# Two-pole DC miniature circuit breaker, 50 A

**Who needs it and why**
- Solar installers need one hand-switched device that protects a string against overload and short circuit, and isolates both conductors.
- Current flows one way only, and installers wire to marked terminals.

**Electrical targets**
- 50 A continuous at 30 °C
- Breaks one 1000 V DC circuit with both poles in series, with fault current up to 6 kA
- Overload: carries 1.13 times rated current for an hour, and trips within an hour at 1.45 times
- Short circuit: trips at once somewhere between 7 and 15 times rated current
- Heat loss at 50 A: at most 12 W in total

**Safety and use**
- Trips even if the toggle is held ON. A trip in one pole opens both.
- Each pole shows its true contact state, and never "open" when contacts have stuck.
- Finger force on the toggle: at most 40 N
- Life: 10,000 operations

**What it must fit**
- EN 60715 rail, 35 x 7.5 mm, released with a screwdriver. The rail may run vertically, and the breaker must not slide under its own weight.
- Board cover with a 46 mm slot
- Width on the rail: at most 36 mm
- Length across the rail: at most 95 mm with the rail release pulled
- Depth, back to toggle at mid-swing: at most 90 mm
- Mass: at most 220 g
- Wires of 10 to 25 mm², tightened to 2 N m
- Comb busbar with 4 x 1.5 mm pins at 17.8 mm pitch

**Environment**
- -25 to +60 °C, indoors in a distribution board
- IP20

**Volume**
- 500,000 a year

The designer's answer:

## What each pole has to do

The two poles break the same circuit, so each should take about 500 V. Each carries 50 A and must trip magnetically between 350 and 750 A. The comb bar fixes the pitch at 17.8 mm, which makes the breaker 35.6 mm wide.

One wide case with a middle wall is possible. I choose two narrow poles, each a base and a cover with 1.2 mm side walls. Two walls then separate the poles, and nearly every working part is used twice, at a million a year.

## Folding the works into 17.8 mm

The contacts sit near the middle, the bimetal at the line end and the solenoid at the load end. From the fixed contact to the load terminal there is about 27 mm. The solenoid takes 20 mm of length and the arc chute 16 mm, so they don't fit in a row. I stack the solenoid above the chute, which uses depth instead.

## Moving a DC arc, and what the chute can't do

DC has no current zero, so the arc voltage must exceed the supply. At 50 A the arc's own field is weak: 5 mm from a conductor it is 2×10⁻⁷ × 50 / 0.005 = 2 mT. A 6 x 10 mm NdFeB magnet with steel pole plates drives the arc whatever the current. The price is polarity: wired backwards, the arc is driven away from the chute.

Nine steel plates, 0.8 mm thick at 1.75 mm pitch, give ten gaps counting those to runner and horn. At 25 to 30 V a gap that is 250 to 300 V a pole, or 500 to 600 V for the breaker. To exceed 500 V a pole at 25 V a gap I'd need at least 21 gaps. That means 20 plates in a stack 34 mm high, and runner and horn leave 16.8 mm. The 1000 V target is therefore not supported, and I report it as a shortfall.

## A toggle that can't be held shut

A handle linked straight to the contacts would let a finger hold them closed during a fault. Instead the link pushes a latch that pivots on the contact carrier, and a trip lever's catch, 0.8 mm deep, holds that latch. When the catch lets go, the latch swings and the opening spring throws the carrier back, whatever the finger does. The handle spring then returns the handle and the link resets the latch.

The handle swings 88°. ON lies 14° past dead centre. I estimate that the toggle holds with 100 N mm, against 28 N mm from the two handle springs.

A pin joins the trip levers of both poles. Its play is lost motion: the tripped pole releases first, and its opening spring then unlatches the other.

A green flag on the carrier enters a window in the case only when the contacts are about 2 mm apart. Stuck contacts hold the carrier back, and the window shows a plain field.

## Contact gap and force

The open gap is 5.5 mm a pole. The arm is sprung on the carrier, since a rigid arm would lose its force as the tips wear. The contact spring has a rate of 9.3 N/mm. It is preloaded by 1.8 mm and gives about 1.1 mm more when closed. At 8 mm from the pivot, against 18 mm for the tip, the force is 9.3 × 2.9 × 8/18 = 12 N, before play and flex take up some of that travel.

## Two ways to trip

**Overload.** The current heats a 7 x 0.8 x 36 mm bimetal strip, which moves 0.019 mm a kelvin. Idle travel, catch and give add up to 2.0 mm, so it trips at a rise of 2.0/0.019 = 105 K. A screw sets that down to about 95 K. I first consider a screw bearing in the case, but nylon creeps when hot and the setting would drift. The screw sits in a steel bracket brazed to the line tongue instead.

**Short circuit.** The coil has 3.5 turns round a 5.2 mm plunger with a 3.7 mm gap. At 500 A the pull is μ₀ × 1750² × 21.2 mm² / (2 × 3.7² mm²) = 3 N, before leakage. The plunger spring starts at 1.4 N. The push rod frees the latch and then knocks the arm open.

## Carrying 50 A to a moving arm

The coil's 2.8 mm wire runs at 50/6.2 = 8.1 A/mm². Two bare copper braids of 3 mm² link the bimetal to the arm, one on each side. A single 6 mm² braid on one side would pull on the arm off its middle plane. The loops hang free for 27 mm between welds.

## Terminals and rail

The screw turns against a fixed copper tongue and lifts a steel cage that squeezes the wire. Fully open, the way in is 7.8 mm wide and 7.3 mm high, enough for a 25 mm² conductor of about 6.6 mm. The cage closes to 0.3 mm, so it also grips the comb pin. At 2 N m the clamp force is about 2000/(0.2 × 5) = 2 kN, so the cage must be case hardened. The model specifies only zinc-plated DC01 so far.

A fixed hook and two sprung acetal clips hold the rail. Each spring pushes with at least 2.4 N/mm × 1.5 mm = 3.6 N.

## Making half a million

- **Moulded parts:** flame-retardant PA6 for case, handle and tie bar; glass-filled PBT or PA6 for carrier, latch, levers and bobbin. Moulding asks for even walls and 0.5° draft. The bases need slides for the flag window and the calibration hole, while the covers pull straight.
- **Strip parts:** both tongues and the fixed contact share 1.2 mm copper, with inside bends of 1.2 mm. Yoke, runner and pole plates are 1 mm steel.
- **Headed and wound parts:** core, plunger and terminal screws are cold formed. Links, coils and springs are wound or bent from wire.
- **Bought parts:** four 2 x 14 mm shafts, two M3 x 5 set screws and two magnets.

## Order of assembly

1. Build the solenoid with coil, fixed contact, load tongue and yoke.
2. Braze bimetal, runner, line tongue and bracket. Weld the braids to bimetal and arm in a jig, outside the plastic.
3. Lay the magnet and the solenoid set into the base, then the carrier, then the bimetal set, whose arm goes onto the carrier's hub. Add the levers, chute, handle, link and rail clip.
4. Close the cover and fit the calibration screw.
5. Stack the poles over the trip pin and roll the ends of six tubular brass rivets.
6. Snap on the tie bar. Turn in the side plug, which closes a coupling opening for an auxiliary switch.

## Check against the brief

- **Width:** met, 35.6 mm.
- **Cover slot:** met. The nose is 45 mm long, 45.2 mm over its draft.
- **Length:** met, 83.8 mm with the clips pulled.
- **Depth:** met, 78.1 mm at the toggle's highest point.
- **Mass:** met by estimate as drawn, 190 g plus 4 g of braid. The taller chute and its case must keep within the 26 g left, to be checked by weighing.
- **Vertical rail:** to be tested. Four faces at 3.6 N and friction 0.2 hold 2.9 N, against a weight of 1.9 N.
- **Rail, wires and comb bar:** met on size. The recess takes a rail of up to 35.3 mm, and a screwdriver pulls the clips back 2.2 mm, which clears that rail by 0.35 mm. The tightening torque is to be tested, as the cage has only about 3.5 mm of thread.
- **1000 V:** missed. The estimate is 500 to 600 V, so any mark must stay below 500 V. I rate the breaker at 440 V for now, and even that needs a type test, up to 6 kA. Each chute needs more than 500/25 = 20 gaps. With 11.9 mm of depth to spare, that means a taller stack of thinner plates at a closer pitch, and a breaking test at 1000 V: 21 gaps make only 525 V a pole, and only if the arc still splits there. Insulation between the poles needs a type test too, since the rivets pass close to the terminals.
- **6 kA:** missed at 1000 V, where the arc voltage falls short too. To be tested with the new chute.
- **Magnetic trip:** estimated at 500 to 700 A, to be tested.
- **50 A continuous and overload trip:** to be tested after calibration.
- **Heat loss:** estimated at 9 W, to be tested.
- **Trip-free action, common trip and true indication:** provided by the mechanism, to be tested.
- **Isolation of both conductors:** not shown. Each pole opens by 5.5 mm. The clearance needed at 1000 V has to be worked out, then proved by an impulse test across the open contacts.
- **Marked terminals:** missed as drawn. Numbers and polarity must go on the case at each terminal, since reversed wiring defeats the chute.
- **Finger force:** estimated at 16 to 21 N, to be tested.
- **10,000 operations:** to be tested. The braid strands flex over about 0.5% strain at each switching and are the likely limit.
- **500,000 a year:** not shown. Mould cavities and line rates have to be worked out.
- **-25 to +60 °C:** to be tested, with derating. At 60 °C, 30 K of the bimetal's 95 K is already used, so the trip current falls by about a sixth.
- **IP20:** missed on the bare breaker. In open notches the tongues' lips would lie bare 0.9 mm inside the end faces, so about 0.8 mm of case closes over them. But the screw heads lie 1.1 mm down 6.8 mm holes, where a test finger's tip can probably reach them. It can probably reach the tongues and cages too, as the cages start 2.7 mm inside wire mouths 7.8 mm wide. The case must rise round the holes and reach further out round the mouths until that finger stops short, which costs length and room under the board's cover. Until then that cover must shield them.

Two more points stay open. Play and flex cut the contact overtravel from 2.5 mm to about 1 mm. That leaves about 9.3 × 2.2 × 8/18 = 9 N, and less travel to take up tip wear, so force and wear must be measured over the 10,000 operations. The rib that stops the carrier sees an estimated 60 MPa on a trip, against 80 MPa for dry nylon. Moist from the air, nylon yields at about 45 MPa, but it is also only about a third as stiff. A blow's stress goes with the root of stiffness, which makes 60 × √(1/3) = 35 MPa. Both margins rest on the estimate, so the rib must survive 10,000 operations on test, dry and moist.

I have yet to put the new chute, the deeper terminals, their marks and the cages' hardening into the model that follows. All four hold up its release, and so does the rib's test.

design.py (build123d, millimetres) builds the pieces and their assembly, and ends with product, the parts list, where each made piece names the folder of its shop programs. Its other words: bodies: what moves as one, the first standing still; joins: how the copies of a body hold; joints: a tree, each at 0 in the pose drawn; loops: pins that close a linkage; followers: pushed along until they touch; order: each copy with the way it comes from, and how far; show: about six seconds of the product at work; yearly: how many are made in a year; spec: the ratings, loads, sizes and flows of such a product; turn: leaves its place by turning; tools: tool points with their payload. Part 1 of 2:

FILE: design.py
from contextlib import contextmanager
from math import acos, atan2, cos, degrees, dist, radians, sin, tan

from build123d import *


# Places are (y, z) in the plane of a pole; x counts from the pole's middle. Boxes are (y0, z0, y1, z1).
CUT = Mode.SUBTRACT
DRAFT, PLAY, RUN, WALL = 0.5, 0.1, 0.15, 1.2  # RUN: clearance of a pin that turns in a moulded hole
TIGHT, LEAD_IN = 0.06, 0.4  # interference of a peg; chamfer where the cover closes on a pin

# Case
PITCH = 17.8
HALF, SIDE, FLOOR = PITCH / 2, 8.7, 7.5  # x of the raised band, of the side, and of the side's inner face
FOOT, END, NOSE, SHOULDER, TOP = 37, 39, 22.5, 44, 65
NOSE_RADII, REBATE, EDGE = (3, 1.2), 0.65, 0.4
END_PROFILE = [(FOOT, 0), (FOOT, 9.7), (END, 17.3), (END, 24.7), (40.1, 27.2), (40.1, 31.9), (END, 33.7), (END, SHOULDER)]
BAND, BAND_RADIUS = [(41, 17.3), (31.5, 17.3), (26, 11)], 7
LABEL, LABEL_DEPTH = (-12.5, 43.3, 8.4, 53.1), 0.2
RAIL, RAIL_FLOOR, RAIL_LIP = 35.3 / 2, 5.1, 3.9  # EN 60715 top-hat rail 35 x 7.5
HOOK_REACH, CLIP_FOOT = 1.3, 20.1
RIVETS = [(s * y, z) for y, z in [(18.7, 61.6), (25.8, 41.5), (35, 13)] for s in (-1, 1)]
RIVET_D, RIVET_WALL, RIVET_HEAD, RIVET_RIM, RIVET_SEAT, RIVET_BOSS, COUNTERBORE = 2, 0.3, 3.2, 0.5, 7.6, 2.6, 3.6
WINDOW, WINDOW_SIZE = (4.3, -10.3), (4.8, 1.9)
PLUG, PLUG_D, PLUG_T, PLUG_GROOVE = (13.7, 55.5), 9.4, 1.6, (6, 1.3, 0.5)
LEDGE_D, LEDGE_T, LUG_W = 7.8, 0.8, 3  # bayonet of the plug
CHEEK_R, CHEEK_IN, CHEEK_OUT = 7, 5.15, 8.2
BOSS_X, BOSS_D, SHAFT_D, SHAFT_L = 5.1, 4.2, 2, 14
ARROW = [(-2.4, -2.3), (2.4, -2.3), (4.2, 0), (2.4, 2.3), (-2.4, 2.3)]
EXHAUST, EXHAUST_W = (34, 7, 38, 9.4), 8
BACK_T, LAP_T, BACK_LAP, LAP_END, SLEEVE_LAP, SLEEVE_OD = 1.7, 0.9, 8.1, 33, 6.5, 3.7  # the back wall, and the laps across the seam

# Terminals, at +y; the other end is the mirror image
TERMINAL, SCREW_HOLE, DISH_W, DISH_DEPTH, ROOF = 32.3, 6.8, 12.2, 0.8, 42.3
MOUTH, FUNNEL = (3.9, 18.6), (5.1, 17.7)  # half width and sill, inside and outside
TONGUE_Z, TONGUE_W, COPPER_T, LIP = 27.6, 7.4, 1.2, (38.6, 31.6)  # lip no wider than the tongue, so that the cage passes
NECK_W, NECK_Y, EAR_Z = 6.2, 36.5, 30  # the lip's ears rest on the case and take the screwdriver's push
LIP_ROOM = LIP[0] + COPPER_T / 2 + PLAY  # the notches end here, so that the end face covers the lip
NOTCHES = [((37.9, EAR_Z, LIP_ROOM, 31.8), 4.4), ((36, 26, LIP_ROOM, 29.7), NECK_W / 2 + PLAY), ((37.9, 29, LIP_ROOM, 31), NECK_W / 2 + PLAY)]
CAGE_T, CAGE_L, CAGE_BEND, CAGE_LIFT, CAGE_SINK = 2, 8, 1, 7, 6
CAGE = [(3.3, 29.5), (-5, 29.5), (-5, 18.7), (5, 18.7), (5, 31.6), (-4.8, 31.6)]
SCREW_D, SCREW_PITCH, SCREW_L, HEAD_D, HEAD_H, HEAD_EDGE = 5, 0.8, 11.5, 7.4, 2.4, 0.8
CROSS, CROSS_DEPTH, SLOT_W, SLOT_DEPTH = [(2.4, -0.5), (2.4, 0.5), (1.1, 0.5), (1.3, 1.3), (0.5, 1.1)], 2, 1, 1

# Handle and tie bar
HANDLE, LEVER_ANGLE, SWING = (9.5, 62.6), 48, 88
DRUM_R, DRUM_W, LEVER_T, LEVER_L = 6.5, 9.8, 3.3, 13.4
DRUM_GAP = 6.55  # half the length of its opening
SNAP_AT, SNAP = 8.6, 0.35
TIE_L, TIE_T, TIE_FROM, TIE_ROOF, TIE_TO = 31.4, 5.9, 7.7, 12.7, 14.6
PAD_L, PAD_T, PAD_FROM, PAD_TO = 27.4, 6.8, 8.9, 15.3
TIE_WINDOW, TIE_WINDOW_X = 4, 6.2

# Mechanism, about the main shaft, as it stands at OFF
MAIN = (-7, 46)
CRANK, CRANK_ANGLE, LINK_D, LINK_X, LINK_LEG = 5, 124, 1.5, 6.2, 4.9
LINK_ROOM = [(1, 63.3), (4.7, 66), (6, 63.3)]
POST_R, POST_ANGLE, POST_D, POST_FOOT = 8, 64, 3.4, 6.8
LATCH_ARM, LATCH_ANGLE, LATCH_EYE, LATCH_HUB, LATCH_R, LATCH_HEEL, LATCH_SWING = 3.3, 72, 1.8, 5.4, 5, -172, 111
CATCH_ANGLE, CATCH_DEPTH = -52, 0.8  # the trip lever lets go after 6 degrees, and meets the arm after 10 or more
LATCH_SEAT = 17  # degrees that the latch stands back from the hook at OFF: 0.55 at the link, so that it resets despite play
PLATE_X, LEVER_X, HUB_D, JOURNAL_D = (-4.5, -1.5), (2.9, 4.9), 4.8, 3.8
FLAG_R, FLAG_ARC, FLAG_ROOM, FIELD_R, FIELD_ARC = 16.6, (96, 106), 4, 15, (94, 110)
TRIP_ANGLE, TRIP_PIN, TRIP_PIN_D, TRIP_BAR_D = 9, (9.9, 3.8), 2.4, 3
STRIKER, STRIKER_D = (1.3, -9.2), 2.6
CARRIER_SWING, OVERTRAVEL, LINK_SWING, TRIP_SWING = 32, 15, 125, 23
SPRING_Y, SHELF_Z, TAIL_Z, SEAT_Z, NIB = -8, 4.5, -4.5, -8.5, 1.6
CARRIER = [(3.5, -6.8), (5.5, -5), (5.5, 4), (7.8, 8.5), (7.8, 13), (-1.7, 16.5), (-4.6, 16), (-5.8, 8.5), (-10.5, 6.5), (-10.5, SHELF_Z),
           (-4.5, SHELF_Z), (-3, -3), (1.3, -6.8)]
ARM_STOP, SHROUD, SHELF = (1.3, -6.8, 3.2, -4.5), (4.3, -5, 5.5, 2), (-10.5, SHELF_Z, -5.5, 6.5)  # the shroud screens the arm from the yoke
ARM_T, ARM_EYE, ARM_NOSE, ARM_NOSE_R = 2, 4, (-1.5, -18.1), 3  # open gap 5.5 a pole, two poles in series
HUB_X = ARM_T / 2 + PLAY
WELD_ROOM = 3  # pull link and spring seat end this far from the pole's middle, clear of the braids' welds on the arm
HEEL = [(-2.6, -14.1), (-6.4, -11.6), (-6.4, -8)]  # land for the braids' welds; below it the leg steps forward, clear of their loops
TOE = (HEEL[0][0], -25.9)  # it hands the arc to the runner
ARM = [(1.3, 0), (1.3, -6.6), (-1.6, -7.6), (-1.6, -10.4), (1.1, -12.2), (1.1, -19.3), TOE, *HEEL,
       (-10.5, -8), (-10.5, TAIL_Z), (-3.5, TAIL_Z), (-1.5, 0)]
TRIP_LEVER = [(9.4, 5.4), (10.5, 1.8), (2.4, -2), (2.5, -9.2), (0.1, -9.2), (-1.5, -6.8), (-8.8, -5.8), (-9.8, -8.2),
              (-11.2, -7.7), (-11.2, TAIL_Z), (-6.2, TAIL_Z), (-2, 0), (0, 2.3), (5, 3.5)]

# Coil springs: wire, outside diameter, active coils, free length, fitted length
SPRINGS = {"Opening spring": (0.6, 4.6, 9, 16.3, SHELF_Z - SEAT_Z), "Contact spring": (0.7, 4.2, 6, 10.8, SHELF_Z - TAIL_Z),  # 10 to 13 N at the tip
           "Trip spring": (0.25, 3, 12, 11, SHELF_Z - TAIL_Z), "Plunger spring": (0.25, 2.4, 12, 12.3, 8.1), "Clip spring": (0.4, 2.6, 10, 11.5, 10)}
OPENING_X, TRIP_X = -4.9, sum(LEVER_X) / 2
# Wound wire: wire, mean radius, pitch, degrees wound, first leg, last leg
HANDLE_SPRING, HANDLE_SPRING_X, HANDLE_PRELOAD = (0.5, 2.6, 0.6, 2745, 9, 4.7), -5.5, 70
COIL = (2.8, 5.1, 3, 1260, 10, 10)  # 3.5 turns of 6.2 mm2

# Current path: centre lines of the strips
FRONT, AXIS_Z = 1, 37.5  # face of fixed contact and yoke; axis of the solenoid
FIXED = [(1.6, 32.3), (1.6, 19), (7.2, 25.2), (23.5, 25.2)]
LOAD = [(16.1, 32), (16.1, TONGUE_Z), (LIP[0], TONGUE_Z), LIP]
LINE = [(-22.8, 2.5), (-22.8, 9), (-24.7, 13), (-24.7, TONGUE_Z), (-LIP[0], TONGUE_Z), (-LIP[0], LIP[1])]
RUNNER = [(-20.9, 2.5), (-20.9, 8.5), (-15, 17), (-8.7, 21.3), (2, 7.3), (25.3, 7.3)]  # low under the braids, whose touch would bypass the bimetal
HORN_W, WING_W, FIXED_WING, LOAD_WING, RUNNER_W, RUNNER_T = 6, 12, 7.3, 4, 7, 1
TIP, TIP_Z = (4, 1, 4), 28
# Copper-cored high-deflection bimetal, its expanding side toward the contacts: 0.019 mm a kelvin at the pull link.
# Idle travel 0.4, catch 1.1 and its own give of 0.5 make a rise of 105 K, which the screw sets down to about 95
BIMETAL, BIMETAL_AT, BIMETAL_ROOT, BIMETAL_BEND = (7, 0.8, 36), (-21.8, 2.5), 6, 3.6
PULL_D, PULL_AT, PULL_X, PULL_L = 1.2, (-22.8, 35.8), 6.2, 11.4
PULL_LEGS = (9, PULL_X - WELD_ROOM)
ADJUSTER, ADJUSTER_D, ADJUSTER_PITCH, ADJUSTER_L, ADJUSTER_HOLE = (-2.8, 5.6), 3, 0.5, 5, 3.6
BRACKET = (12, 1.5, 22)
BRACKET_AT = (LINE[2][0] - (COPPER_T + BRACKET[1]) / 2, LINE[0][1])

# Braids, two a pole: they hang side by side in a U from the two sides of the arm's heel to the face of the bimetal's tip
AMPS, NETS = 50, ("DC-", "DC+")  # pole 1 lies between terminals 3 and 4, pole 2 between terminals 1 and 2
BRAID = "3 mm2 flex bare copper braid (as thin wall, brown)"
BRAID_L, BRAID_X = 27, 1.8  # free length between the welds, and the plane of each loop
# Place and way out of each end. It is compacted to 3.2 x 1.1 x 4 and resistance welded, under an electrode whose rounded edge spares the strands
WELDS = {"arm": ("Contact arm", (-11.1, 35), [0, 0, -1]), "bimetal": ("Bimetal", (-20.3, 35.5), [0, 0.1, -1])}

# Solenoid
YOKE, YOKE_T, YOKE_W = [(1.5, 32.6), (1.5, 44.7), (16.2, 44.7), (16.2, 32.8)], 1, 10
BOBBIN_D, BOBBIN_BORE, CORE_L, SPIGOT_D = 7.2, 5.6, 5, 3.6
PLUNGER_D, PLUNGER_L, PLUNGER_BORE, PLUNGER_DEPTH, STROKE = 5.2, 9.4, 2.6, 6, 3.7  # trips at 500 to 700 A; the last 0.6 knocks the contact open
ROD_D, ROD_HEAD, ROD_TIP, GATE_POCKET = 1.5, 1.6, -0.2, (1.5, 0.6)
FLANGE_D, FLANGE_T = 7, 0.8  # between yoke and bobbin: it holds the core against the plunger's pull
CORE_D, CORE_BORE = BOBBIN_BORE - PLAY, ROD_D + 2 * PLAY
CORE = [(d / 2, z) for d, z in [(CORE_BORE, -YOKE_T), (SPIGOT_D - PLAY, -YOKE_T), (SPIGOT_D - PLAY, 0), (FLANGE_D, 0), (FLANGE_D, FLANGE_T),
                                (CORE_D, FLANGE_T), (CORE_D, CORE_L - 0.4), (CORE_D - 0.6, CORE_L), (CORE_BORE, CORE_L)]]
PLUNGER = [(d / 2, z) for d, z in [(0, PLUNGER_DEPTH + GATE_POCKET[1]), (GATE_POCKET[0], PLUNGER_DEPTH + GATE_POCKET[1]),
                                   (GATE_POCKET[0], PLUNGER_DEPTH), (PLUNGER_BORE, PLUNGER_DEPTH), (PLUNGER_BORE, 0), (PLUNGER_D, 0),
                                   (PLUNGER_D, PLUNGER_L - 0.3), (PLUNGER_D - 0.6, PLUNGER_L), (0, PLUNGER_L)]]
CORE_END = FRONT + YOKE_T + CORE_L
BOBBIN_L = CORE_L + STROKE + PLUNGER_L + 1
BOBBIN_END, BOBBIN_SEAT = FRONT + YOKE_T + BOBBIN_L, AXIS_Z - (BOBBIN_D + PLAY) / 2

# Arc chute and blow-out magnet
CHUTE, PLATES, PLATE_PITCH = (16, 16.2), 9, 1.75
PLATE_W, PLATE_L, PLATE_T, TAB_L, TAB_PITCH = 13.2, 16, 0.8, 3, 7
VEE = [(-4, -8.1), (-0.8, -1), (-0.8, 2), (0.8, 2), (0.8, -1), (4, -8.1)]
FIBRE_T, FIBRE_H = 0.8, 16.4  # the cheeks pass between runner and horn on their way in
MAGNET, MAGNET_D, MAGNET_L, SLEEVE_D, POLE_T = (-11, 13), 6, 10, 8.4, 1
SHIELD = [(-7, -6), (18.8, -6), (18.8, 10.6), (10.5, 10.6), (10.5, 19.5), (-7, 19.5)]  # about the magnet
POLE_PLATE = [(-3.3, -3.3), (13.5, -3.3), (13.5, 8), (8.5, 8), (8.5, 17), (1, 17), (-3.3, 4)]  # 5.5 short of the chute
FENCE_T, PEGS, PEG_D = 1, [(-4, 16.5), (16.2, 2)], 2  # the rear peg stands in the eye of the braids' loops

# Rail clip
CLIP_W, CLIP_Z, CLIP_WEB, CLIP_TAIL, CLIP_TRAVEL = 10, 1.2, 2.3, 41.5, 2.2
CLIP_NOSE, WEDGE, WEDGE_W = 15.8, [(16.4, RAIL_LIP), (17.5, RAIL_LIP), (17.5, 4.6), (17.2, 4.6)], 2
CLIP_SPRING, CLIP_GATE = (24, 3.7), 34

# Ribs inside both halves
TERMINAL_RIBS = [(26.9, 16.5, 28.1, 26.95), (26.9, 28.25, 28.1, 41), (26.9, 16.5, 38.2, 17.7), (36.5, 29.6, 38.2, 33)]
RIBS = [(10, 25.85, 27.5, 26.95), (7, 45.3, 14, 46.5), (29, 6, 30.2, 13.5), (24.2, 7.9, 26.8, 9.2), (25.6, 6, 26.8, 9.2),
        (BOBBIN_END + PLAY, BOBBIN_SEAT - WALL, BOBBIN_END + WALL + PLAY, 39.5), (17.5, BOBBIN_SEAT - WALL, BOBBIN_END + WALL, BOBBIN_SEAT)]
# Under and over the chute's cheeks: they keep its end plates off runner and horn
CHUTE_SEATS = [(CHUTE[0] - 4, CHUTE[1] + s * (FIBRE_H / 2 + 2 * PLAY), CHUTE[0] + 4, CHUTE[1] + s * (FIBRE_H / 2 + 2)) for s in (-1, 1)]
PADS = {6.2: [(s * TERMINAL + y - 0.5, 17.5, s * TERMINAL + y + 0.5, 39) for s in (-1, 1) for y in (-2.6, 2.6)] + CHUTE_SEATS,  # by the x of their tops
        5.1: [(0, 41, 2, 42.2), (15.7, 41, 17.7, 42.2), (6.7, 8, 7.9, 23), (3, 13.5, 7, 16.5), (24.2, 9, 25.3, 23)],
        4.1: [(s * 36.5, 17.5, s * 38.2, 21) for s in (-1, 1)],
        3.8: [(-0.25, 23.8, 0.95, 35), (0, 23.8, 3, 24.95), (2.25, 23.8, 3.45, 27.3), (-25.2, 8, -24, 24), (-28.1, 8, -26.9, 17)]
        + [(s * 26.9, 26, s * 28.1, 29) for s in (-1, 1)]}
STOP_RIB = (0.8, 56, 3, HANDLE[1] - HANDLE_SPRING[1] - HANDLE_SPRING[0] / 2)
BRACE_X, BRACE_END = 5.4, 8.5  # it runs under the handle's drum, and takes the carrier's blow on the stop rib


def at_angle(radius, angle, about=(0, 0)):
    return about[0] + radius * cos(radians(angle)), about[1] + radius * sin(radians(angle))


def shifted(point, by):
    return point[0] + by[0], point[1] + by[1]


def bearing(point, start=(0, 0)):
    return degrees(atan2(point[1] - start[1], point[0] - start[0]))


def turned(point, angle, about=(0, 0)):
    return at_angle(dist(point, about), bearing(point, about) + angle, about)


POST = at_angle(POST_R, POST_ANGLE)
CRANK_PIN, LATCH_PIN, CATCH = at_angle(CRANK, CRANK_ANGLE), at_angle(LATCH_ARM, LATCH_ANGLE, POST), at_angle(LATCH_R, CATCH_ANGLE, POST)
LINK_ENDS = shifted(CRANK_PIN, HANDLE), shifted(LATCH_PIN, MAIN)
LINK_L = dist(*LINK_ENDS)
RECESS = [turned(p, a) for a in range(0, 360, 90) for p in CROSS]


@contextmanager
def layer(start, end, mode=Mode.ADD, true_at=None, plane=Plane.YZ, angle=DRAFT):
    """Sketch on the plane, extruded from start to end; it narrows that way by the draft angle."""
    with BuildSketch(plane.offset(start), mode=Mode.PRIVATE) as profile:
        yield profile
    neutral = Plane(plane.offset(start if true_at is None else true_at).origin, z_dir=plane.z_dir * (end - start))
    solids = extrude(profile.sketch, end - start, mode=Mode.PRIVATE).solids()
    add([s.draft(s.faces() - s.faces().filter_by(plane), neutral, angle) if angle else s for s in solids], mode=mode)


def boxes(*spans, radius=0, mode=Mode.ADD):
    for y0, z0, y1, z1 in spans:
        with Locations(((y0 + y1) / 2, (z0 + z1) / 2)):
            size = abs(y1 - y0), abs(z1 - z0)
            RectangleRounded(*size, radius, mode=mode) if radius else Rectangle(*size, mode=mode)


def discs(diameter, *centres, mode=Mode.ADD):
    with Locations(*centres or [(0, 0)]):
        Circle(diameter / 2, mode=mode)


def arc_band(radius, angles):
    SlotArc(Edge.make_circle(radius, start_angle=angles[0], end_angle=angles[1]), WALL)


def both_ends(spans):
    return [(s * y0, z0, s * y1, z1) for y0, z0, y1, z1 in spans for s in (-1, 1)]


def strip(path, thickness, width, radius):
    """Bent strip along a centre line, which starts at the origin."""
    with BuildLine(Plane.YZ, mode=Mode.PRIVATE) as centre:
        FilletPolyline([(y - path[0][0], z - path[0][1]) for y, z in path], radius=radius + thickness / 2)
    with BuildSketch(Plane((0, 0, 0), (1, 0, 0), (0, *at_angle(1, bearing(path[1], path[0])))), mode=Mode.PRIVATE) as section:
        Rectangle(width, thickness)
    sweep(section.sketch, centre.wire())


def body_outline():
    hook = [(-RAIL, RAIL_FLOOR), (-RAIL, RAIL_LIP), (HOOK_REACH - RAIL, RAIL_LIP), (HOOK_REACH - RAIL, 1.3), (-RAIL, 0)]
    foot = [(CLIP_FOOT + 1.5, 0), (CLIP_FOOT, 1.5), (CLIP_FOOT, RAIL_FLOOR)]
    Polygon(*END_PROFILE, *[(-y, z) for y, z in END_PROFILE[::-1]], *hook[::-1], *foot[::-1], align=None)
    fillet([v for v in vertices() if v.Y in (0, SHOULDER)], 0.8)


def nose_outline(inset=0):
    boxes((inset - NOSE, SHOULDER - 1, NOSE - inset, TOP - inset))
    for y, radius in zip((-NOSE, NOSE), NOSE_RADII):
        fillet(vertices().sort_by_distance((y, TOP, 0))[0], radius - inset)


def room_outline():
    (nose_y, nose_z), (mid_y, mid_z), inside = RIVETS[1], RIVETS[3], WALL + PLAY
    corners = (nose_y - RIVET_BOSS, nose_z - RIVET_BOSS), (mid_y - RIVET_BOSS, mid_z - RIVET_BOSS)
    wall = [(FOOT - inside, 9.9), (END - inside, 17.5), (END - inside, ROOF), (mid_y + RIVET_BOSS, ROOF), (mid_y + RIVET_BOSS, mid_z - 1),
            (mid_y + 1.8, corners[1][1]), corners[1], (corners[1][0], SHOULDER - inside), (NOSE - inside, SHOULDER - inside),
            (NOSE - inside, corners[0][1]), corners[0], (corners[0][0], TOP - inside)]
    back = [(inside - FOOT, BACK_T), (-RAIL - BACK_T, BACK_T), (-RAIL - BACK_T, RAIL_FLOOR + BACK_T), (FOOT - inside, RAIL_FLOOR + BACK_T)]
    Polygon(*wall, *[(-y, z) for y, z in wall[::-1]], *back, align=None)
    for side, (y, z), radius in (-1, corners[0], FLAG_ROOM), (-1, corners[1], RIVET_BOSS), (1, corners[1], RIVET_BOSS):
        fillet(vertices().sort_by_distance((side * y, z, 0))[0], radius)
    discs(2 * RIVET_BOSS, *RIVETS[4:], mode=CUT)


def pole_outline(margin=0, at=(0, 0)):
    Polygon(*[shifted(p, at) for p in POLE_PLATE], align=None)
    if margin:
        offset(amount=margin, kind=Kind.INTERSECTION)
    fillet(vertices(), 1)


def mouth_outline(half_width, sill):
    slope, top = half_width * tan(radians(DRAFT)), TONGUE_Z - COPPER_T / 2
    Polygon((0, sill), (0, top), (-half_width, top - slope), (-half_width, sill + slope), align=None)
    fillet(vertices().sort_by_distance((-half_width, sill, 0))[0], 1)


def terminal_openings():
    """Wire mouths, screw holes in their dishes and closed notches for the tongues' lips, at both ends."""
    with BuildPart() as openings:
        for y, size in (END - WALL, MOUTH), (END, FUNNEL):
            with BuildSketch(Plane.XZ.offset(y)):
                mouth_outline(*size)
        loft()
        with layer(END - WALL, END - 2, plane=Plane.XZ, angle=0):
            mouth_outline(*MOUTH)
        with layer(END, END + 2, plane=Plane.XZ, angle=0):
            mouth_outline(*FUNNEL)
        with layer(0.4, -DISH_DEPTH, true_at=0, plane=Plane.XY.offset(SHOULDER).rotated((0, DRAFT, 0)), angle=60):
            SlotCenterPoint((0, -END), (0, -TERMINAL), DISH_W)
        with Locations((0, -TERMINAL, SHOULDER)):
            Cylinder(SCREW_HOLE / 2, 5)
        mirror(about=Plane.XZ)
        for notch, half_width in NOTCHES:
            with layer(0, -half_width):
                boxes(*both_ends([notch]))
    return openings.part


def shaft_boss(centre, is_base):
    """The shaft sits in the base without play, so that it stands upright for the cover."""
    with layer(-FLOOR, -BOSS_X):
        discs(BOSS_D, centre)
    with layer(-BOSS_X, -SHAFT_L / 2 - 2 * PLAY, CUT, angle=0):
        discs(SHAFT_D if is_base else SHAFT_D + PLAY, centre)
    chamfer(edges().filter_by(GeomType.CIRCLE).sort_by_distance((-BOSS_X, *centre))[0], LEAD_IN)


def half_shell(is_base, inner):
    """What base and cover share, drawn as the -x half. An inner half lies against the other pole."""
    with BuildPart() as shell:
        with layer(0, -SIDE):
            body_outline()
        with layer(SIDE if is_base else -FLOOR, -SIDE, true_at=0 if is_base else None):
            nose_outline(0 if is_base else REBATE + PLAY)
        fillet(faces().sort_by(Axis.X)[0].edges(), EDGE)
        with BuildSketch(mode=Mode.PRIVATE) as band:
            Polygon(*BAND, *[(-y, z) for y, z in BAND[::-1]], (-BAND[0][0], -1), (BAND[0][0], -1), align=None)
            fillet(vertices().filter_by_position(Axis.X, -END, END), BAND_RADIUS)
        with layer(0, -HALF):
            body_outline()
            add(band.sketch, mode=Mode.INTERSECT)
        with layer(0, WEDGE_W + 0.4 - CLIP_W / 2):  # ledge that bounds the rail recess
            boxes((RAIL, RAIL_LIP + PLAY, CLIP_FOOT + 1, RAIL_FLOOR + 0.5))
        with layer(SIDE, -FLOOR, CUT, true_at=-FLOOR):
            room_outline()

        with BuildPart():  # ribs, pads and bosses that seat the inner pieces
            with layer(-FLOOR, WALL + LEAD_IN - MAGNET_L / 2, angle=0):
                discs(PEG_D, *[shifted(p, MAGNET) for p in PEGS])
            chamfer(edges().group_by(Axis.X)[-1], LEAD_IN)
            shaft_boss(MAIN, is_base)
            with layer(-FLOOR, -MAGNET_L / 2):  # fence that shuts the pole plate in under its shield
                pole_outline(FENCE_T, MAGNET)
            for margin, x in (PLAY, -MAGNET_L / 2 - POLE_T - PLAY / 2), (-0.5, -FLOOR):
                with layer(-MAGNET_L / 2, x, CUT):
                    pole_outline(margin, MAGNET)
            for x, pads in PADS.items():
                with layer(-FLOOR, -x):
                    boxes(*pads)
            with layer(-FLOOR, 0):
                boxes(*both_ends(TERMINAL_RIBS), *RIBS)

        add(terminal_openings(), mode=CUT)
        with BuildPart(mode=CUT):
            with layer(0, -CLIP_W / 2 - 2 * PLAY, true_at=-CLIP_W / 2):  # guide of the rail clip
                boxes((CLIP_FOOT - 1, CLIP_Z - 2 * PLAY, CLIP_GATE, RAIL_LIP + PLAY / 2), (CLIP_GATE, CLIP_Z - 2 * PLAY, END, CLIP_WEB + PLAY))
            with layer(0, -FLOOR):
                boxes((CLIP_SPRING[0] - 2, CLIP_WEB, CLIP_GATE, RAIL_FLOOR))
            with layer(0, -EXHAUST_W / 2):
                boxes(EXHAUST)
            if inner:  # slot of the trip pin
                with layer(-FLOOR, -HALF, angle=0):
                    ends = [shifted(turned(TRIP_PIN, a), MAIN) for a in (-TRIP_ANGLE, 0, CARRIER_SWING)]
                    SlotArc(Edge.make_three_point_arc(*ends), TRIP_BAR_D + 0.8)
            else:
                with layer(-HALF, -RIVET_SEAT, true_at=-RIVET_SEAT, angle=8):
                    discs(COUNTERBORE, *RIVETS)
                with layer(-HALF, LABEL_DEPTH - SIDE, angle=0):
                    boxes(LABEL, radius=0.8)
        if inner:  # pads that take the rivets' pull
            with layer(EDGE - SIDE, -HALF, angle=0):
                discs(COUNTERBORE, *RIVETS[:4])
    return shell.part


def rivet_holes():
    with layer(HALF, -HALF, CUT, true_at=-HALF):
        discs(RIVET_D + 1.5 * PLAY, *RIVETS)


def cheek(is_base):
    """Hollow cheek beside the handle's drum, with its hole for the pin of a lock-off clip."""
    with BuildPart(mode=Mode.PRIVATE) as dome:
        with layer(-CHEEK_IN, -CHEEK_OUT):
            discs(2 * CHEEK_R, HANDLE)
        fillet(faces().sort_by(Axis.X)[0].edges(), 0.6)
        with layer(0, -HALF, Mode.INTERSECT, angle=0):
            boxes((HANDLE[0] - DRUM_GAP, TOP - 0.3, HANDLE[0] + DRUM_GAP, TOP + CHEEK_R))
    add(dome.part)
    with layer(-CHEEK_IN, 1 - CHEEK_OUT, CUT):
        discs(2 * (CHEEK_R - 1), HANDLE)
        Polygon(*LINK_ROOM, align=None)
    shaft_boss(HANDLE, is_base)
    with layer(-HALF, -CHEEK_IN, CUT, angle=0):
        discs(1, (HANDLE[0], TOP + 2.7))


def rivet_sleeves(play):
    """They reach across the seam into the cover, and keep the terminals over 8 from the rivets."""
    discs(SLEEVE_OD + 3 * play, *RIVETS[2:4])
    discs(SLEEVE_OD + 6 * play, *RIVETS[4:])


def back_lip(play):
    """It laps the seam along the back and round the fixed hook, into a groove of the cover: 14 of creepage to the rail."""
    outer, inner = BACK_T - LAP_T - play, BACK_T + 4 * play
    Polygon((LAP_END + play, RAIL_FLOOR + outer), (LAP_END + play, RAIL_FLOOR + inner), (-RAIL - inner, RAIL_FLOOR + inner), (-RAIL - inner, inner),
            (-LAP_END - play, inner), (-LAP_END - play, outer), (-RAIL - outer, outer), (-RAIL - outer, RAIL_FLOOR + outer), align=None)


def adjuster_hole(mode):
    with layer(FOOT + 1, FOOT - 2, mode, plane=Plane.XZ, true_at=FOOT):
        discs(ADJUSTER_HOLE, ADJUSTER)


def flag_window(mode):
    with layer(TOP + 1, TOP - 2, mode, plane=Plane.XY, true_at=TOP), Locations(WINDOW):
        SlotOverall(*WINDOW_SIZE)


def arrow_recess(mode=CUT, reach=1):
    with layer(FOOT + reach, FOOT - 0.3, mode, plane=Plane.XZ, true_at=FOOT), Locations(ADJUSTER):
        Polygon(*ARROW, align=None)
        fillet(vertices().group_by(Axis.X)[0], 2)


def make_base(inner):
    with BuildPart() as base:
        add(half_shell(True, inner))
        with layer(SIDE, 0, CUT, true_at=0):
            boxes((-END, 0, END, SHOULDER + PLAY / 2))
        with layer(0, BACK_LAP):
            back_lip(0)
        with layer(0, SLEEVE_LAP):
            rivet_sleeves(0)
        rivet_holes()
        with layer(SIDE, FLOOR, CUT):
            nose_outline(REBATE)
        with layer(FLOOR, RIVET_SEAT - WALL, CUT):  # room for the cover's bosses
            boxes(*both_ends([(15, 58, NOSE - WALL, TOP - WALL)]), radius=1.5)
        with layer(SIDE, -CHEEK_IN, CUT, true_at=-CHEEK_IN):
            boxes((HANDLE[0] - DRUM_GAP, HANDLE[1], HANDLE[0] + DRUM_GAP, TOP + 1))
            discs(2 * DRUM_R + 0.7, HANDLE)
        with layer(SIDE, DRUM_W / 2, CUT):
            Polygon(*LINK_ROOM, align=None)
        cheek(True)
        flag_window(CUT)
        with layer(TOP + 0.2, TOP - 0.4, CUT, plane=Plane.XY, true_at=TOP - 0.3, angle=45), Locations(WINDOW):
            SlotOverall(*WINDOW_SIZE)

        # Carrier stop with its brace, and seat of the opening spring
        spring_r = SPRINGS["Opening spring"][1] / 2 + PLAY
        with layer(-FLOOR, OPENING_X + spring_r):
            boxes(STOP_RIB)
        with layer(-FLOOR, -WELD_ROOM), Locations(shifted((SPRING_Y, SEAT_Z), MAIN)):
            boxes((-spring_r, -WALL, spring_r, 0), *both_ends([(spring_r, -3, spring_r + WALL, 1.5)]))
        with layer(-FLOOR, -BRACE_X):
            boxes((*STOP_RIB[:2], BRACE_END, STOP_RIB[3]))

        # Calibration hole in its arrow-shaped recess
        adjuster_hole(CUT)
        arrow_recess()
        if not inner:  # coupling opening for an auxiliary switch
            with layer(-FLOOR, PLUG_T + LEDGE_T - SIDE):
                discs(PLUG_D + 2, PLUG)
            with layer(-HALF, PLUG_T - SIDE, CUT, angle=0):
                discs(PLUG_D, PLUG)
            with layer(-HALF, PLUG_T + LEDGE_T - SIDE, CUT, angle=0), Locations(PLUG):
                Rectangle(PLUG_D + 1, LUG_W + 0.4)
                discs(PLUG_D, mode=Mode.INTERSECT)
                discs(LEDGE_D)
    return base.part


def make_cover(inner):
    with BuildPart() as cover:
        add(half_shell(False, inner))
        with layer(-FLOOR, WALL - RIVET_SEAT):  # rivet bosses
            discs(COUNTERBORE + 0.6, *RIVETS[:2])
        rivet_holes()
        for x, z in (CHEEK_IN, TOP - REBATE - PLAY), (FLOOR, TOP - WALL):  # foot of the cheek, which fills the opening in the base
            with layer(-x, -SIDE, angle=0):
                boxes((HANDLE[0] - DRUM_GAP, z, HANDLE[0] + DRUM_GAP, TOP + PLAY))
        with layer(0, -BACK_LAP - PLAY, CUT):
            back_lip(PLAY / 2)
        with layer(0, -SLEEVE_LAP - PLAY, CUT):
            rivet_sleeves(PLAY / 2)
        cheek(False)
        with layer(-FLOOR, -1.5), Locations(MAIN):
            arc_band(FIELD_R, FIELD_ARC)
        mirror(about=Plane.YZ, mode=Mode.REPLACE)
        arrow_recess()
    return cover.part


def make_side_plug():
    length, width, depth = PLUG_GROOVE
    with BuildPart() as plug:
        with layer(0, PLUG_T, angle=0):
            discs(PLUG_D + PLAY)
        chamfer(edges().filter_by(GeomType.CIRCLE), 0.25)
        with layer(0, depth, CUT, angle=20), GridLocations(1, 2 * width, 1, 2):
            Rectangle(length, width)
        behind = PLUG_T + LEDGE_T + PLAY
        for start, diameter in (PLUG_T, LEDGE_D - 0.2), (behind, PLUG_D - 0.4):  # two lugs that turn behind the ledge
            with layer(start, behind + LEDGE_T, angle=0):
                discs(diameter)
                discs(LEDGE_D - 2.2, mode=CUT)
                Rectangle(LUG_W, PLUG_D, mode=Mode.INTERSECT)
    return plug.part


def make_rivet():
    grip, bore = HALF + RIVET_SEAT, RIVET_D / 2 - RIVET_WALL
    with BuildPart() as rivet:
        with BuildSketch():
            boxes((-grip, bore, grip, RIVET_D / 2), *both_ends([(grip, bore, grip + RIVET_RIM, RIVET_HEAD / 2)]))
            fillet([v for v in vertices() if abs(v.X) > grip + PLAY], 0.3)
        revolve(axis=Axis.X)
    return rivet.part


def make_handle():
    wire, radius, _, wound, _, leg = HANDLE_SPRING
    with BuildPart() as handle:
        with layer(-DRUM_W / 2, DRUM_W / 2):
            Circle(DRUM_R)
            Polygon(*[at_angle(r, a) for r, a in [(6.6, 120), (6.15, 116), (6.6, 112), (6.6, 106), (6.1, 102), (6.1, 60), (9, 60), (9, 120)]], align=None, mode=CUT)
            Polygon((5, TOP - HANDLE[1]), (7.4, TOP - HANDLE[1]), at_angle(7.2, 38), at_angle(5, 38), align=None)  # OFF stop
            with Locations(Rot(Z=-SWING)):
                under_boss = RIVETS[1][1] - RIVET_BOSS - HANDLE[1]
                boxes((3, under_boss - 2.4, 7.8, under_boss))  # ON stop
            with Locations(Rot(Z=LEVER_ANGLE)):
                boxes((0, -LEVER_T / 2, LEVER_L, LEVER_T / 2), radius=0.6)
                boxes(*[(TIE_FROM, s * (LEVER_T / 2 - SNAP), SNAP_AT + PLAY / 2, s * (LEVER_T / 2 + PLAY)) for s in (-1, 1)], mode=CUT)
        with layer(-DRUM_W / 2, DRUM_W / 2 - 1.5, CUT):  # room for the spring
            Circle(4.7)
            discs(BOSS_D, mode=CUT)
        with layer(DRUM_W / 2 - 1, 0), Locations(Rot(Z=CRANK_ANGLE)):  # spoke that takes the link
            boxes((1, -1.7, CRANK + 1, 1.7))
        with layer(-DRUM_W / 2, -0.2, CUT, true_at=-0.7), Locations(Rot(Z=wound - 90)):
            boxes((radius - 0.8, 2, radius + wire / 2, leg + 0.2))
        with layer(DRUM_W / 2, -DRUM_W / 2, CUT, angle=0):
            discs(SHAFT_D + RUN)
        with layer(DRUM_W / 2, LINK_X - LINK_LEG - 0.3, CUT, angle=0):
            discs(LINK_D + RUN, CRANK_PIN)
    return handle.part


def tie_channel(mode):
    """Its walls spring apart over their whole length; the deeper middle locates the levers' ends."""
    for length, roof in (TIE_L + 1, TIE_ROOF), (PITCH + DRUM_W + 4 * PLAY, LEVER_L):
        with layer(TIE_FROM, roof, mode, plane=Plane.XY, true_at=LEVER_L):
            Rectangle(length, LEVER_T + PLAY)


def make_tie_bar():
    """Its z runs along the levers, from the handles' axis."""
    slot = LEVER_T + PLAY
    with BuildPart() as tie:
        with layer(TIE_FROM, TIE_TO, plane=Plane.XY):
            Rectangle(TIE_L, TIE_T)
        fillet(edges().filter_by(Axis.Y), PAD_FROM - TIE_FROM)
        fillet([e for f in (faces().sort_by(Axis.Y)[0], faces().sort_by(Axis.Y)[-1]) for e in f.edges()], 0.4)
        with BuildPart() as pad:
            with layer(PAD_FROM, PAD_TO, plane=Plane.XY):
                Rectangle(PAD_L, PAD_T)
                chamfer(vertices(), 0.8)
            fillet(pad.faces().sort_by(Axis.Z)[-1].edges(), 0.9)
        tie_channel(CUT)
        with layer(PAD_TO, LEVER_L, CUT, plane=Plane.XY, true_at=LEVER_L), GridLocations(2 * TIE_WINDOW_X, 1, 2, 1):
            Rectangle(TIE_WINDOW, slot)
        with BuildSketch(*[Plane.YZ.offset(s * TIE_WINDOW_X) for s in (-1, 1)]):  # barbs under the windows
            Polygon((slot / 2 + PLAY, TIE_FROM), (slot / 2 + PLAY, SNAP_AT), (LEVER_T / 2 - SNAP, SNAP_AT), align=None)
            mirror(about=Plane.YZ)
        extrude(amount=TIE_WINDOW / 2 - 0.4, both=True)
    return tie.part


def wound_wire(wire, radius, pitch, wound, first_leg, last_leg):
    """Right-handed winding about z with two tangent legs."""
    with BuildPart() as winding:
        with BuildSketch(Plane.XZ, mode=Mode.PRIVATE) as section:
            discs(wire, (radius, 0))
        extrude(section.sketch, first_leg)
        for start in range(0, wound, 180):
            with BuildLine(mode=Mode.PRIVATE) as half_turn:
                Helix(pitch, pitch * min(180, wound - start) / 360, radius)
            add(Pos(Z=pitch * start / 360) * Rot(Z=start) * sweep(section.sketch, half_turn.wire(), is_frenet=True, mode=Mode.PRIVATE))
        extrude(Pos(Z=pitch * wound / 360) * Rot(Z=wound) * section.sketch, -last_leg)
    return winding.part


def wire_staple(wire, span, legs):
    """U of wire that runs along y, with its legs toward -x."""
    with BuildPart() as staple:
        with BuildLine():
            FilletPolyline((-legs[0], 0), (0, 0), (0, span), (-legs[1], span), radius=wire)
        with BuildSketch(Plane.YZ.offset(-legs[0])):
            discs(wire)
        sweep()
    return staple.part


def make_handle_spring():
    return wound_wire(*HANDLE_SPRING)


def make_trip_coil():
    return wound_wire(*COIL)


def make_link():
    return wire_staple(LINK_D, LINK_L, (LINK_LEG, LINK_LEG))


def make_pull_link():
    return wire_staple(PULL_D, PULL_L, PULL_LEGS)


def plain_tube(outside, inside, length):
    with BuildPart() as tube:
        with BuildSketch():
            discs(outside)
            if inside:
                discs(inside, mode=CUT)
        extrude(amount=length)
    return tube.part


def make_spring(name):
    wire, outside, _, _, fitted = SPRINGS[name]
    return plain_tube(outside, outside - 2 * wire, fitted)


def make_carrier():
    back, face = PLATE_X
    rest, swung = LATCH_PIN[0] + LATCH_EYE, turned(LATCH_PIN, LATCH_SWING, POST)[1] - LATCH_EYE
    latch_stops = (rest, 8.4, rest + WALL, 11), (-1, swung - 1, 1.4, swung)
    with BuildPart() as carrier:
        with layer(face, back):
            Polygon(*CARRIER, align=None)
        for x, diameter, centre in (PLAY - BOSS_X, HUB_D, (0, 0)), (-HUB_X, HUB_D, (0, 0)), (HUB_X, POST_FOOT, POST):
            with layer(face, x):
                discs(diameter, centre)
        for x, diameter, centre in (BOSS_X, POST_D, POST), (ARM_T / 2, JOURNAL_D, (0, 0)):  # the hub runs on through the arm, to keep the carrier square
            with layer(face, x, angle=0):
                discs(diameter, centre)
        for x, *spans in (ARM_T / 2, ARM_STOP), (LEVER_X[0] - 0.3, SHROUD, *latch_stops), (5.8, SHELF), (0.3 - FLOOR, SHELF):
            with layer(face, x):
                boxes(*spans)
        with layer(face, FLOOR - 0.3):  # green flag: it has left the window when the contacts are still 2 apart
            arc_band(FLAG_R, FLAG_ARC)
        with layer(SHELF_Z + 0.5, SHELF_Z - NIB, plane=Plane.XY, angle=5):
            for name, x in ("Opening spring", OPENING_X), ("Contact spring", 0), ("Trip spring", TRIP_X):
                discs(SPRINGS[name][1] - 2 * SPRINGS[name][0], (x, SPRING_Y))
        with layer(-BOSS_X, HUB_X, CUT, angle=0):
            discs(SHAFT_D + RUN)
        with layer(-BOSS_X, -0.5, CUT, angle=0):
            discs(2, POST)
    return carrier.part


def make_latch():
    face = [turned(at_angle(reach, bearing(CATCH) + 90, CATCH), -LATCH_SEAT, POST) for reach in (-2, 1.4)]
    with BuildPart() as latch:
        with layer(LEVER_X[1], LEVER_X[0], angle=0):
            discs(2 * LATCH_R, POST)  # the rim carries the trip lever's hook until the latch is back
            Polygon(POST, at_angle(2 * LATCH_R, LATCH_HEEL, POST), (0, 0), *face, LATCH_PIN, align=None, mode=Mode.INTERSECT)
        with layer(LEVER_X[1], HUB_X + PLAY):
            discs(LATCH_HUB, POST)
            discs(2 * LATCH_EYE, LATCH_PIN)
        with layer(0, BOSS_X, CUT, angle=0):
            discs(POST_D + RUN, POST)
            discs(LINK_D + RUN, LATCH_PIN)
    return latch.part


def make_trip_lever():
    out = bearing(CATCH)  # the catch's greased face is square to its radius, so the load doesn't turn the lever
    with BuildPart() as lever:
        with layer(LEVER_X[1], LEVER_X[0], angle=0):
            Polygon(*TRIP_LEVER, align=None)
            discs(2 * LATCH_R + 0.04, POST, mode=CUT)
            with Locations(Pos(*CATCH) * Rot(Z=out)):
                boxes((0.04, -1.8, 1.5, CATCH_DEPTH))
            boxes((SPRING_Y - WALL / 2, TAIL_Z - 1, SPRING_Y + WALL / 2, TAIL_Z + NIB))
            discs(STRIKER_D + 0.4, STRIKER)
        with layer(LEVER_X[1], HUB_X):
            discs(HUB_D)
            discs(TRIP_PIN_D + 2, TRIP_PIN)
        with layer(LEVER_X[0], -ARM_T / 2, true_at=0):  # the push rod drives it through the catch and on against the arm
            discs(STRIKER_D, STRIKER)
        with layer(0, BOSS_X, CUT, angle=0):
            discs(SHAFT_D + RUN)
            discs(TRIP_PIN_D + RUN, TRIP_PIN)
    return lever.part


def make_trip_pin():
    """Both trip levers hold it alike. Their play is its lost motion: a release frees only its own pole, whose opening spring then trips the other."""
    with BuildPart() as pin:
        with layer(HUB_X, PITCH + LEVER_X[1], angle=0):
            discs(TRIP_PIN_D)
        chamfer(edges().filter_by(GeomType.CIRCLE), 0.3)
        with layer(LEVER_X[1] + PLAY, PITCH + HUB_X - PLAY, angle=0):  # its shoulders lie between the two trip levers
            discs(TRIP_BAR_D)
    return pin.part


def make_contact_arm():
    with BuildPart() as arm:
        with BuildSketch(Plane.YZ):
            discs(2 * ARM_NOSE_R, ARM_NOSE)
            boxes((*HEEL[1], *TOE), mode=CUT)
            Polygon(*ARM, align=None)
            Circle(ARM_EYE)
            fillet(vertices(), 1)
            boxes((SPRING_Y - 0.9, TAIL_Z - 1, SPRING_Y + 0.9, TAIL_Z + NIB), radius=0.8)
            discs(JOURNAL_D + RUN, mode=CUT)
        extrude(amount=ARM_T / 2, both=True)
    return arm.part


def make_fixed_contact():
    with BuildPart() as contact:
        strip(FIXED, COPPER_T, HORN_W, COPPER_T)
        Box(WING_W, COPPER_T, FIXED_WING, align=(Align.CENTER, Align.CENTER, Align.MAX))
    return contact.part


def make_contact_tip():
    with BuildPart() as tip:
        with BuildSketch(Plane.XZ):
            RectangleRounded(TIP[0], TIP[2], 0.5)
        extrude(amount=TIP[1])
    return tip.part


def lip_neck(path, side):
    with BuildSketch(Plane.XY.offset(EAR_Z - path[0][1]), mode=Mode.PRIVATE) as notches, Locations((0, -path[0][0])):
        boxes(*both_ends([(NECK_W / 2, side * NECK_Y, WING_W, side * (END + 1))]))
    extrude(notches.sketch, -5, mode=CUT)


def make_load_tongue():
    with BuildPart() as tongue:
        strip(LOAD, COPPER_T, WING_W, COPPER_T)
        with BuildSketch():
            boxes(*both_ends([(TONGUE_W / 2, LOAD_WING, WING_W, END)]))
        extrude(amount=-10, mode=CUT)
        lip_neck(LOAD, 1)
    return tongue.part


def make_line_tongue():
    with BuildPart() as tongue:
        strip(LINE, COPPER_T, TONGUE_W, COPPER_T)
        lip_neck(LINE, -1)
    return tongue.part


def make_arc_runner():
    with BuildPart() as runner:
        strip(RUNNER, RUNNER_T, RUNNER_W, RUNNER_T)
    return runner.part


def make_bimetal():
    with BuildPart() as bimetal:
        Box(*BIMETAL, align=(Align.CENTER, Align.CENTER, Align.MIN))
    return bimetal.part


def make_yoke():
    with BuildPart() as yoke:
        strip(YOKE, YOKE_T, YOKE_W, YOKE_T)
        for y, diameter in (0, SPIGOT_D), (YOKE[-1][0] - YOKE[0][0], BOBBIN_D + PLAY):
            with Locations((0, y, AXIS_Z - YOKE[0][1])):
                Cylinder(diameter / 2, YOKE_T, rotation=(90, 0, 0), mode=CUT)
    return yoke.part


def revolved(profile):
    with BuildPart() as piece:
        with BuildSketch(Plane.XZ):
            Polygon(*profile, align=None)
        revolve(axis=Axis.Z)
    return piece.part


def make_core():
    return revolved(CORE)


def make_plunger():
    return revolved(PLUNGER)


def make_push_rod():
    rod, head, length = ROD_D / 2, (PLUNGER_BORE - PLAY) / 2, CORE_END + STROKE + PLUNGER_DEPTH - ROD_TIP
    return revolved([(0, 0), (rod, 0), (rod, length - ROD_HEAD), (head, length - ROD_HEAD), (head, length - PLAY), (head - PLAY, length), (0, length)])


def make_bobbin():
    bore, body = BOBBIN_BORE / 2, BOBBIN_D / 2
    return revolved([(bore, FLANGE_T), (body, FLANGE_T), (body, BOBBIN_L), (1, BOBBIN_L), (1, BOBBIN_L - 1), (bore - 0.11, BOBBIN_L - 1), (bore, CORE_L)])


def make_arc_plate():
    with BuildPart() as plate:
        with BuildSketch():
            Rectangle(PLATE_W, PLATE_L)
            with GridLocations(1, TAB_PITCH, 1, 2):
                Rectangle(PLATE_W + 2 * FIBRE_T, TAB_L)
            Polygon(*VEE, align=None, mode=CUT)
            roots = [v for v in vertices() if abs(abs(v.X) - PLATE_W / 2) < PLAY and abs(v.Y) < TAB_PITCH]
            fillet(vertices() - roots, 0.4)
        extrude(amount=PLATE_T / 2, both=True)
    return plate.part

def make_chute_cheek():
    with BuildPart() as fibre:
        with BuildSketch(Plane.YZ):
            RectangleRounded(PLATE_L, FIBRE_H, 0.5)
            with GridLocations(TAB_PITCH, PLATE_PITCH, 2, PLATES):
                Rectangle(TAB_L - 0.06, PLATE_T, mode=CUT)
        extrude(amount=FIBRE_T / 2, both=True)
    return fibre.part


def make_arc_shield():
    with BuildPart() as shield:
        with BuildSketch(Plane.YZ):
            Polygon(*SHIELD, align=None)
            fillet(vertices(), 0.4)
            discs(MAGNET_D + 2 * PLAY, mode=CUT)
            discs(PEG_D - TIGHT, PEGS[0], mode=CUT)
            with Locations(PEGS[1]):
                SlotOverall(PEG_D + 0.6, PEG_D, rotation=bearing(*PEGS), mode=CUT)
        extrude(amount=WALL / 2, both=True)
        chamfer([e for e in edges().filter_by(GeomType.CIRCLE) if e.radius > MAGNET_D / 2], LEAD_IN)
    return shield.part


def make_pole_plate():
    with BuildPart() as plate:
        with BuildSketch(Plane.YZ):
            pole_outline()
        extrude(amount=POLE_T / 2, both=True)
    return plate.part


def make_magnet_sleeve():
    length = MAGNET_L - 2 * WALL
    with BuildPart() as sleeve:
        with layer(-length / 2, length / 2):
            discs(SLEEVE_D)
            discs(MAGNET_D + PLAY, mode=CUT)
    return sleeve.part


def make_cage():
    with BuildPart() as cage:
        strip(CAGE, CAGE_T, CAGE_L, CAGE_BEND)
        with Locations((0, -CAGE[0][0], CAGE[-1][1] - CAGE[0][1] + CAGE_T / 2)):  # M5 through both laps; the countersink takes the screw's run-out
            CounterSinkHole(SCREW_D / 2, CAGE_SINK / 2, 3 * CAGE_T, counter_sink_angle=90)
    return cage.part


def make_terminal_screw():
    with BuildPart() as screw:
        with BuildSketch(Plane.XZ):
            boxes((0, -SCREW_L, SCREW_D / 2, 0), (0, 0, HEAD_D / 2, HEAD_H))
            fillet(vertices().sort_by_distance((HEAD_D, HEAD_H, 0))[0], HEAD_EDGE)
        revolve(axis=Axis.Z)
        with layer(HEAD_H, HEAD_H - CROSS_DEPTH, CUT, plane=Plane.XY, angle=0):  # straight-walled cross recess
            Polygon(*RECESS, align=None)
        with layer(HEAD_H, HEAD_H - SLOT_DEPTH, CUT, plane=Plane.XY, angle=0):
            Rectangle(HEAD_D + 1, SLOT_W)
    return screw.part


def make_bracket():
    """Brazed to the line tongue, it carries the calibration screw, so that no plastic holds the setting."""
    with BuildPart() as bracket:
        Box(*BRACKET, align=(Align.CENTER, Align.CENTER, Align.MIN))
        with Locations((ADJUSTER[0], 0, ADJUSTER[1] - BRACKET_AT[1])):
            Cylinder(ADJUSTER_D / 2, BRACKET[1], rotation=(90, 0, 0), mode=CUT)
    return bracket.part


def make_calibration_screw():
    with BuildPart() as screw:
        Cylinder(1.5, ADJUSTER_L, align=(Align.CENTER, Align.CENTER, Align.MAX))
        with BuildSketch():
            RegularPolygon(0.75, 6, major_radius=False)
        extrude(amount=-2, mode=CUT)
    return screw.part


def make_rail_clip():
    nose, seat, step = CLIP_NOSE, CLIP_SPRING[0], CLIP_GATE - CLIP_TRAVEL
    with BuildPart() as clip:
        with BuildSketch(Plane.YZ):
            Polygon((nose, RAIL_LIP), (nose, RAIL_LIP - 0.4), (RAIL + 2 * PLAY, CLIP_Z), (CLIP_TAIL, CLIP_Z), (CLIP_TAIL, RAIL_LIP), (FOOT, RAIL_LIP),
                    (FOOT, CLIP_WEB), (step, CLIP_WEB), (step, RAIL_LIP), align=None)
        extrude(amount=CLIP_W / 2, both=True)
        fillet(edges().filter_by(Axis.Z).group_by(Axis.Y)[-1], 2.5)
        for side in -1, 1:  # the spring wedges the rail's lip against the floor and the fixed hook
            with layer(side * CLIP_W / 2, side * (CLIP_W / 2 - WEDGE_W), angle=0):
                Polygon(*WEDGE, align=None)
        with layer(RAIL_LIP, CLIP_WEB, CUT, plane=Plane.XY, angle=0):  # trough of the spring
            boxes((-1.5, seat, 1.5, CLIP_GATE))
        with layer(RAIL_LIP, RAIL_FLOOR - 0.2, plane=Plane.XY, angle=0):
            boxes((-1.3, seat - 1.5, 1.3, seat))
        with layer(RAIL_LIP, CLIP_Z, CUT, plane=Plane.XY):  # eye for a screwdriver
            boxes((-2.8, FOOT + 1.3, 2.8, CLIP_TAIL - 1.5), radius=0.5)
    return clip.part


POLES = -HALF, HALF
ALONG_X, ALONG_Y = Rot(Y=90), Rot(X=-90)
SCREW_Z = TONGUE_Z + COPPER_T / 2 + SCREW_L


def places(point=(0, 0), x=(0,), turn=Rot()):
    """The same place in both poles."""
    return [Pos(pole + dx, *point) * turn for pole in POLES for dx in x]


def spring_at(z):
    return shifted((SPRING_Y, z), MAIN)


if __name__ == "__main__":
    rivet, handle, shaft, plate, cage, screw = make_rivet(), make_handle(), plain_tube(SHAFT_D, 0, SHAFT_L), make_arc_plate(), make_cage(), make_terminal_screw()
    terminals = [Pos(pole, s * TERMINAL) for pole in POLES for s in (-1, 1)]
    assembly = Compound(children=[
        Pos(-HALF, 0, 0) * make_base(False),  # Outer base-1
        Pos(-HALF, 0, 0) * make_cover(True),  # Inner cover-1
        Pos(HALF, 0, 0) * make_base(True),  # Inner base-1
        Pos(HALF, 0, 0) * make_cover(False),  # Outer cover-1
        Pos(-HALF - SIDE, *PLUG) * make_side_plug(),  # Side plug-1
        *[Pos(0, *p) * rivet for p in RIVETS],  # Rivet
        *[p * handle for p in places(HANDLE)],  # Handle
        Pos(0, *HANDLE) * Rot(X=LEVER_ANGLE - 90) * make_tie_bar(),  # Tie bar-1
        *[p * shaft for p in places(HANDLE, [-SHAFT_L / 2], ALONG_X)],  # Handle shaft
        *[p * shaft for p in places(MAIN, [-SHAFT_L / 2], ALONG_X)],  # Main shaft
        *[p * make_handle_spring() for p in places(HANDLE, [HANDLE_SPRING_X], ALONG_X)],  # Handle spring
        *[p * make_link() for p in places(LINK_ENDS[1], [LINK_X], Rot(X=bearing(*LINK_ENDS)))],  # Link
        *[p * make_carrier() for p in places(MAIN)],  # Carrier
        *[p * make_latch() for p in places(MAIN)],  # Latch
        *[p * make_trip_lever() for p in places(MAIN)],  # Trip lever
        Pos(-HALF, *shifted(TRIP_PIN, MAIN)) * make_trip_pin(),  # Trip pin-1
        *[p * make_contact_arm() for p in places(MAIN)],  # Contact arm
        *[p * make_spring("Opening spring") for p in places(spring_at(SEAT_Z), [OPENING_X])],  # Opening spring
        *[p * make_spring("Contact spring") for p in places(spring_at(TAIL_Z))],  # Contact spring
        *[p * make_spring("Trip spring") for p in places(spring_at(TAIL_Z), [TRIP_X])],  # Trip spring
        *[p * make_fixed_contact() for p in places(FIXED[0])],  # Fixed contact
        *[p * make_contact_tip() for p in places((FRONT, TIP_Z))],  # Contact tip
        *[p * make_trip_coil() for p in places((FRONT + COPPER_T + COIL[0] / 2, AXIS_Z), turn=ALONG_Y * Rot(Z=180))],  # Trip coil
        *[p * make_load_tongue() for p in places(LOAD[0])],  # Load tongue
        *[p * make_yoke() for p in places(YOKE[0])],  # Yoke
        *[p * make_core() for p in places((FRONT + YOKE_T, AXIS_Z), turn=ALONG_Y)],  # Core
        *[p * make_bobbin() for p in places((FRONT + YOKE_T, AXIS_Z), turn=ALONG_Y)],  # Bobbin
        *[p * make_plunger() for p in places((CORE_END + STROKE, AXIS_Z), turn=ALONG_Y)],  # Plunger
        *[p * make_push_rod() for p in places((ROD_TIP, AXIS_Z), turn=ALONG_Y)],  # Push rod
        *[p * make_spring("Plunger spring") for p in places((CORE_END, AXIS_Z), turn=ALONG_Y)],  # Plunger spring
        *[p * make_line_tongue() for p in places(LINE[0])],  # Line tongue
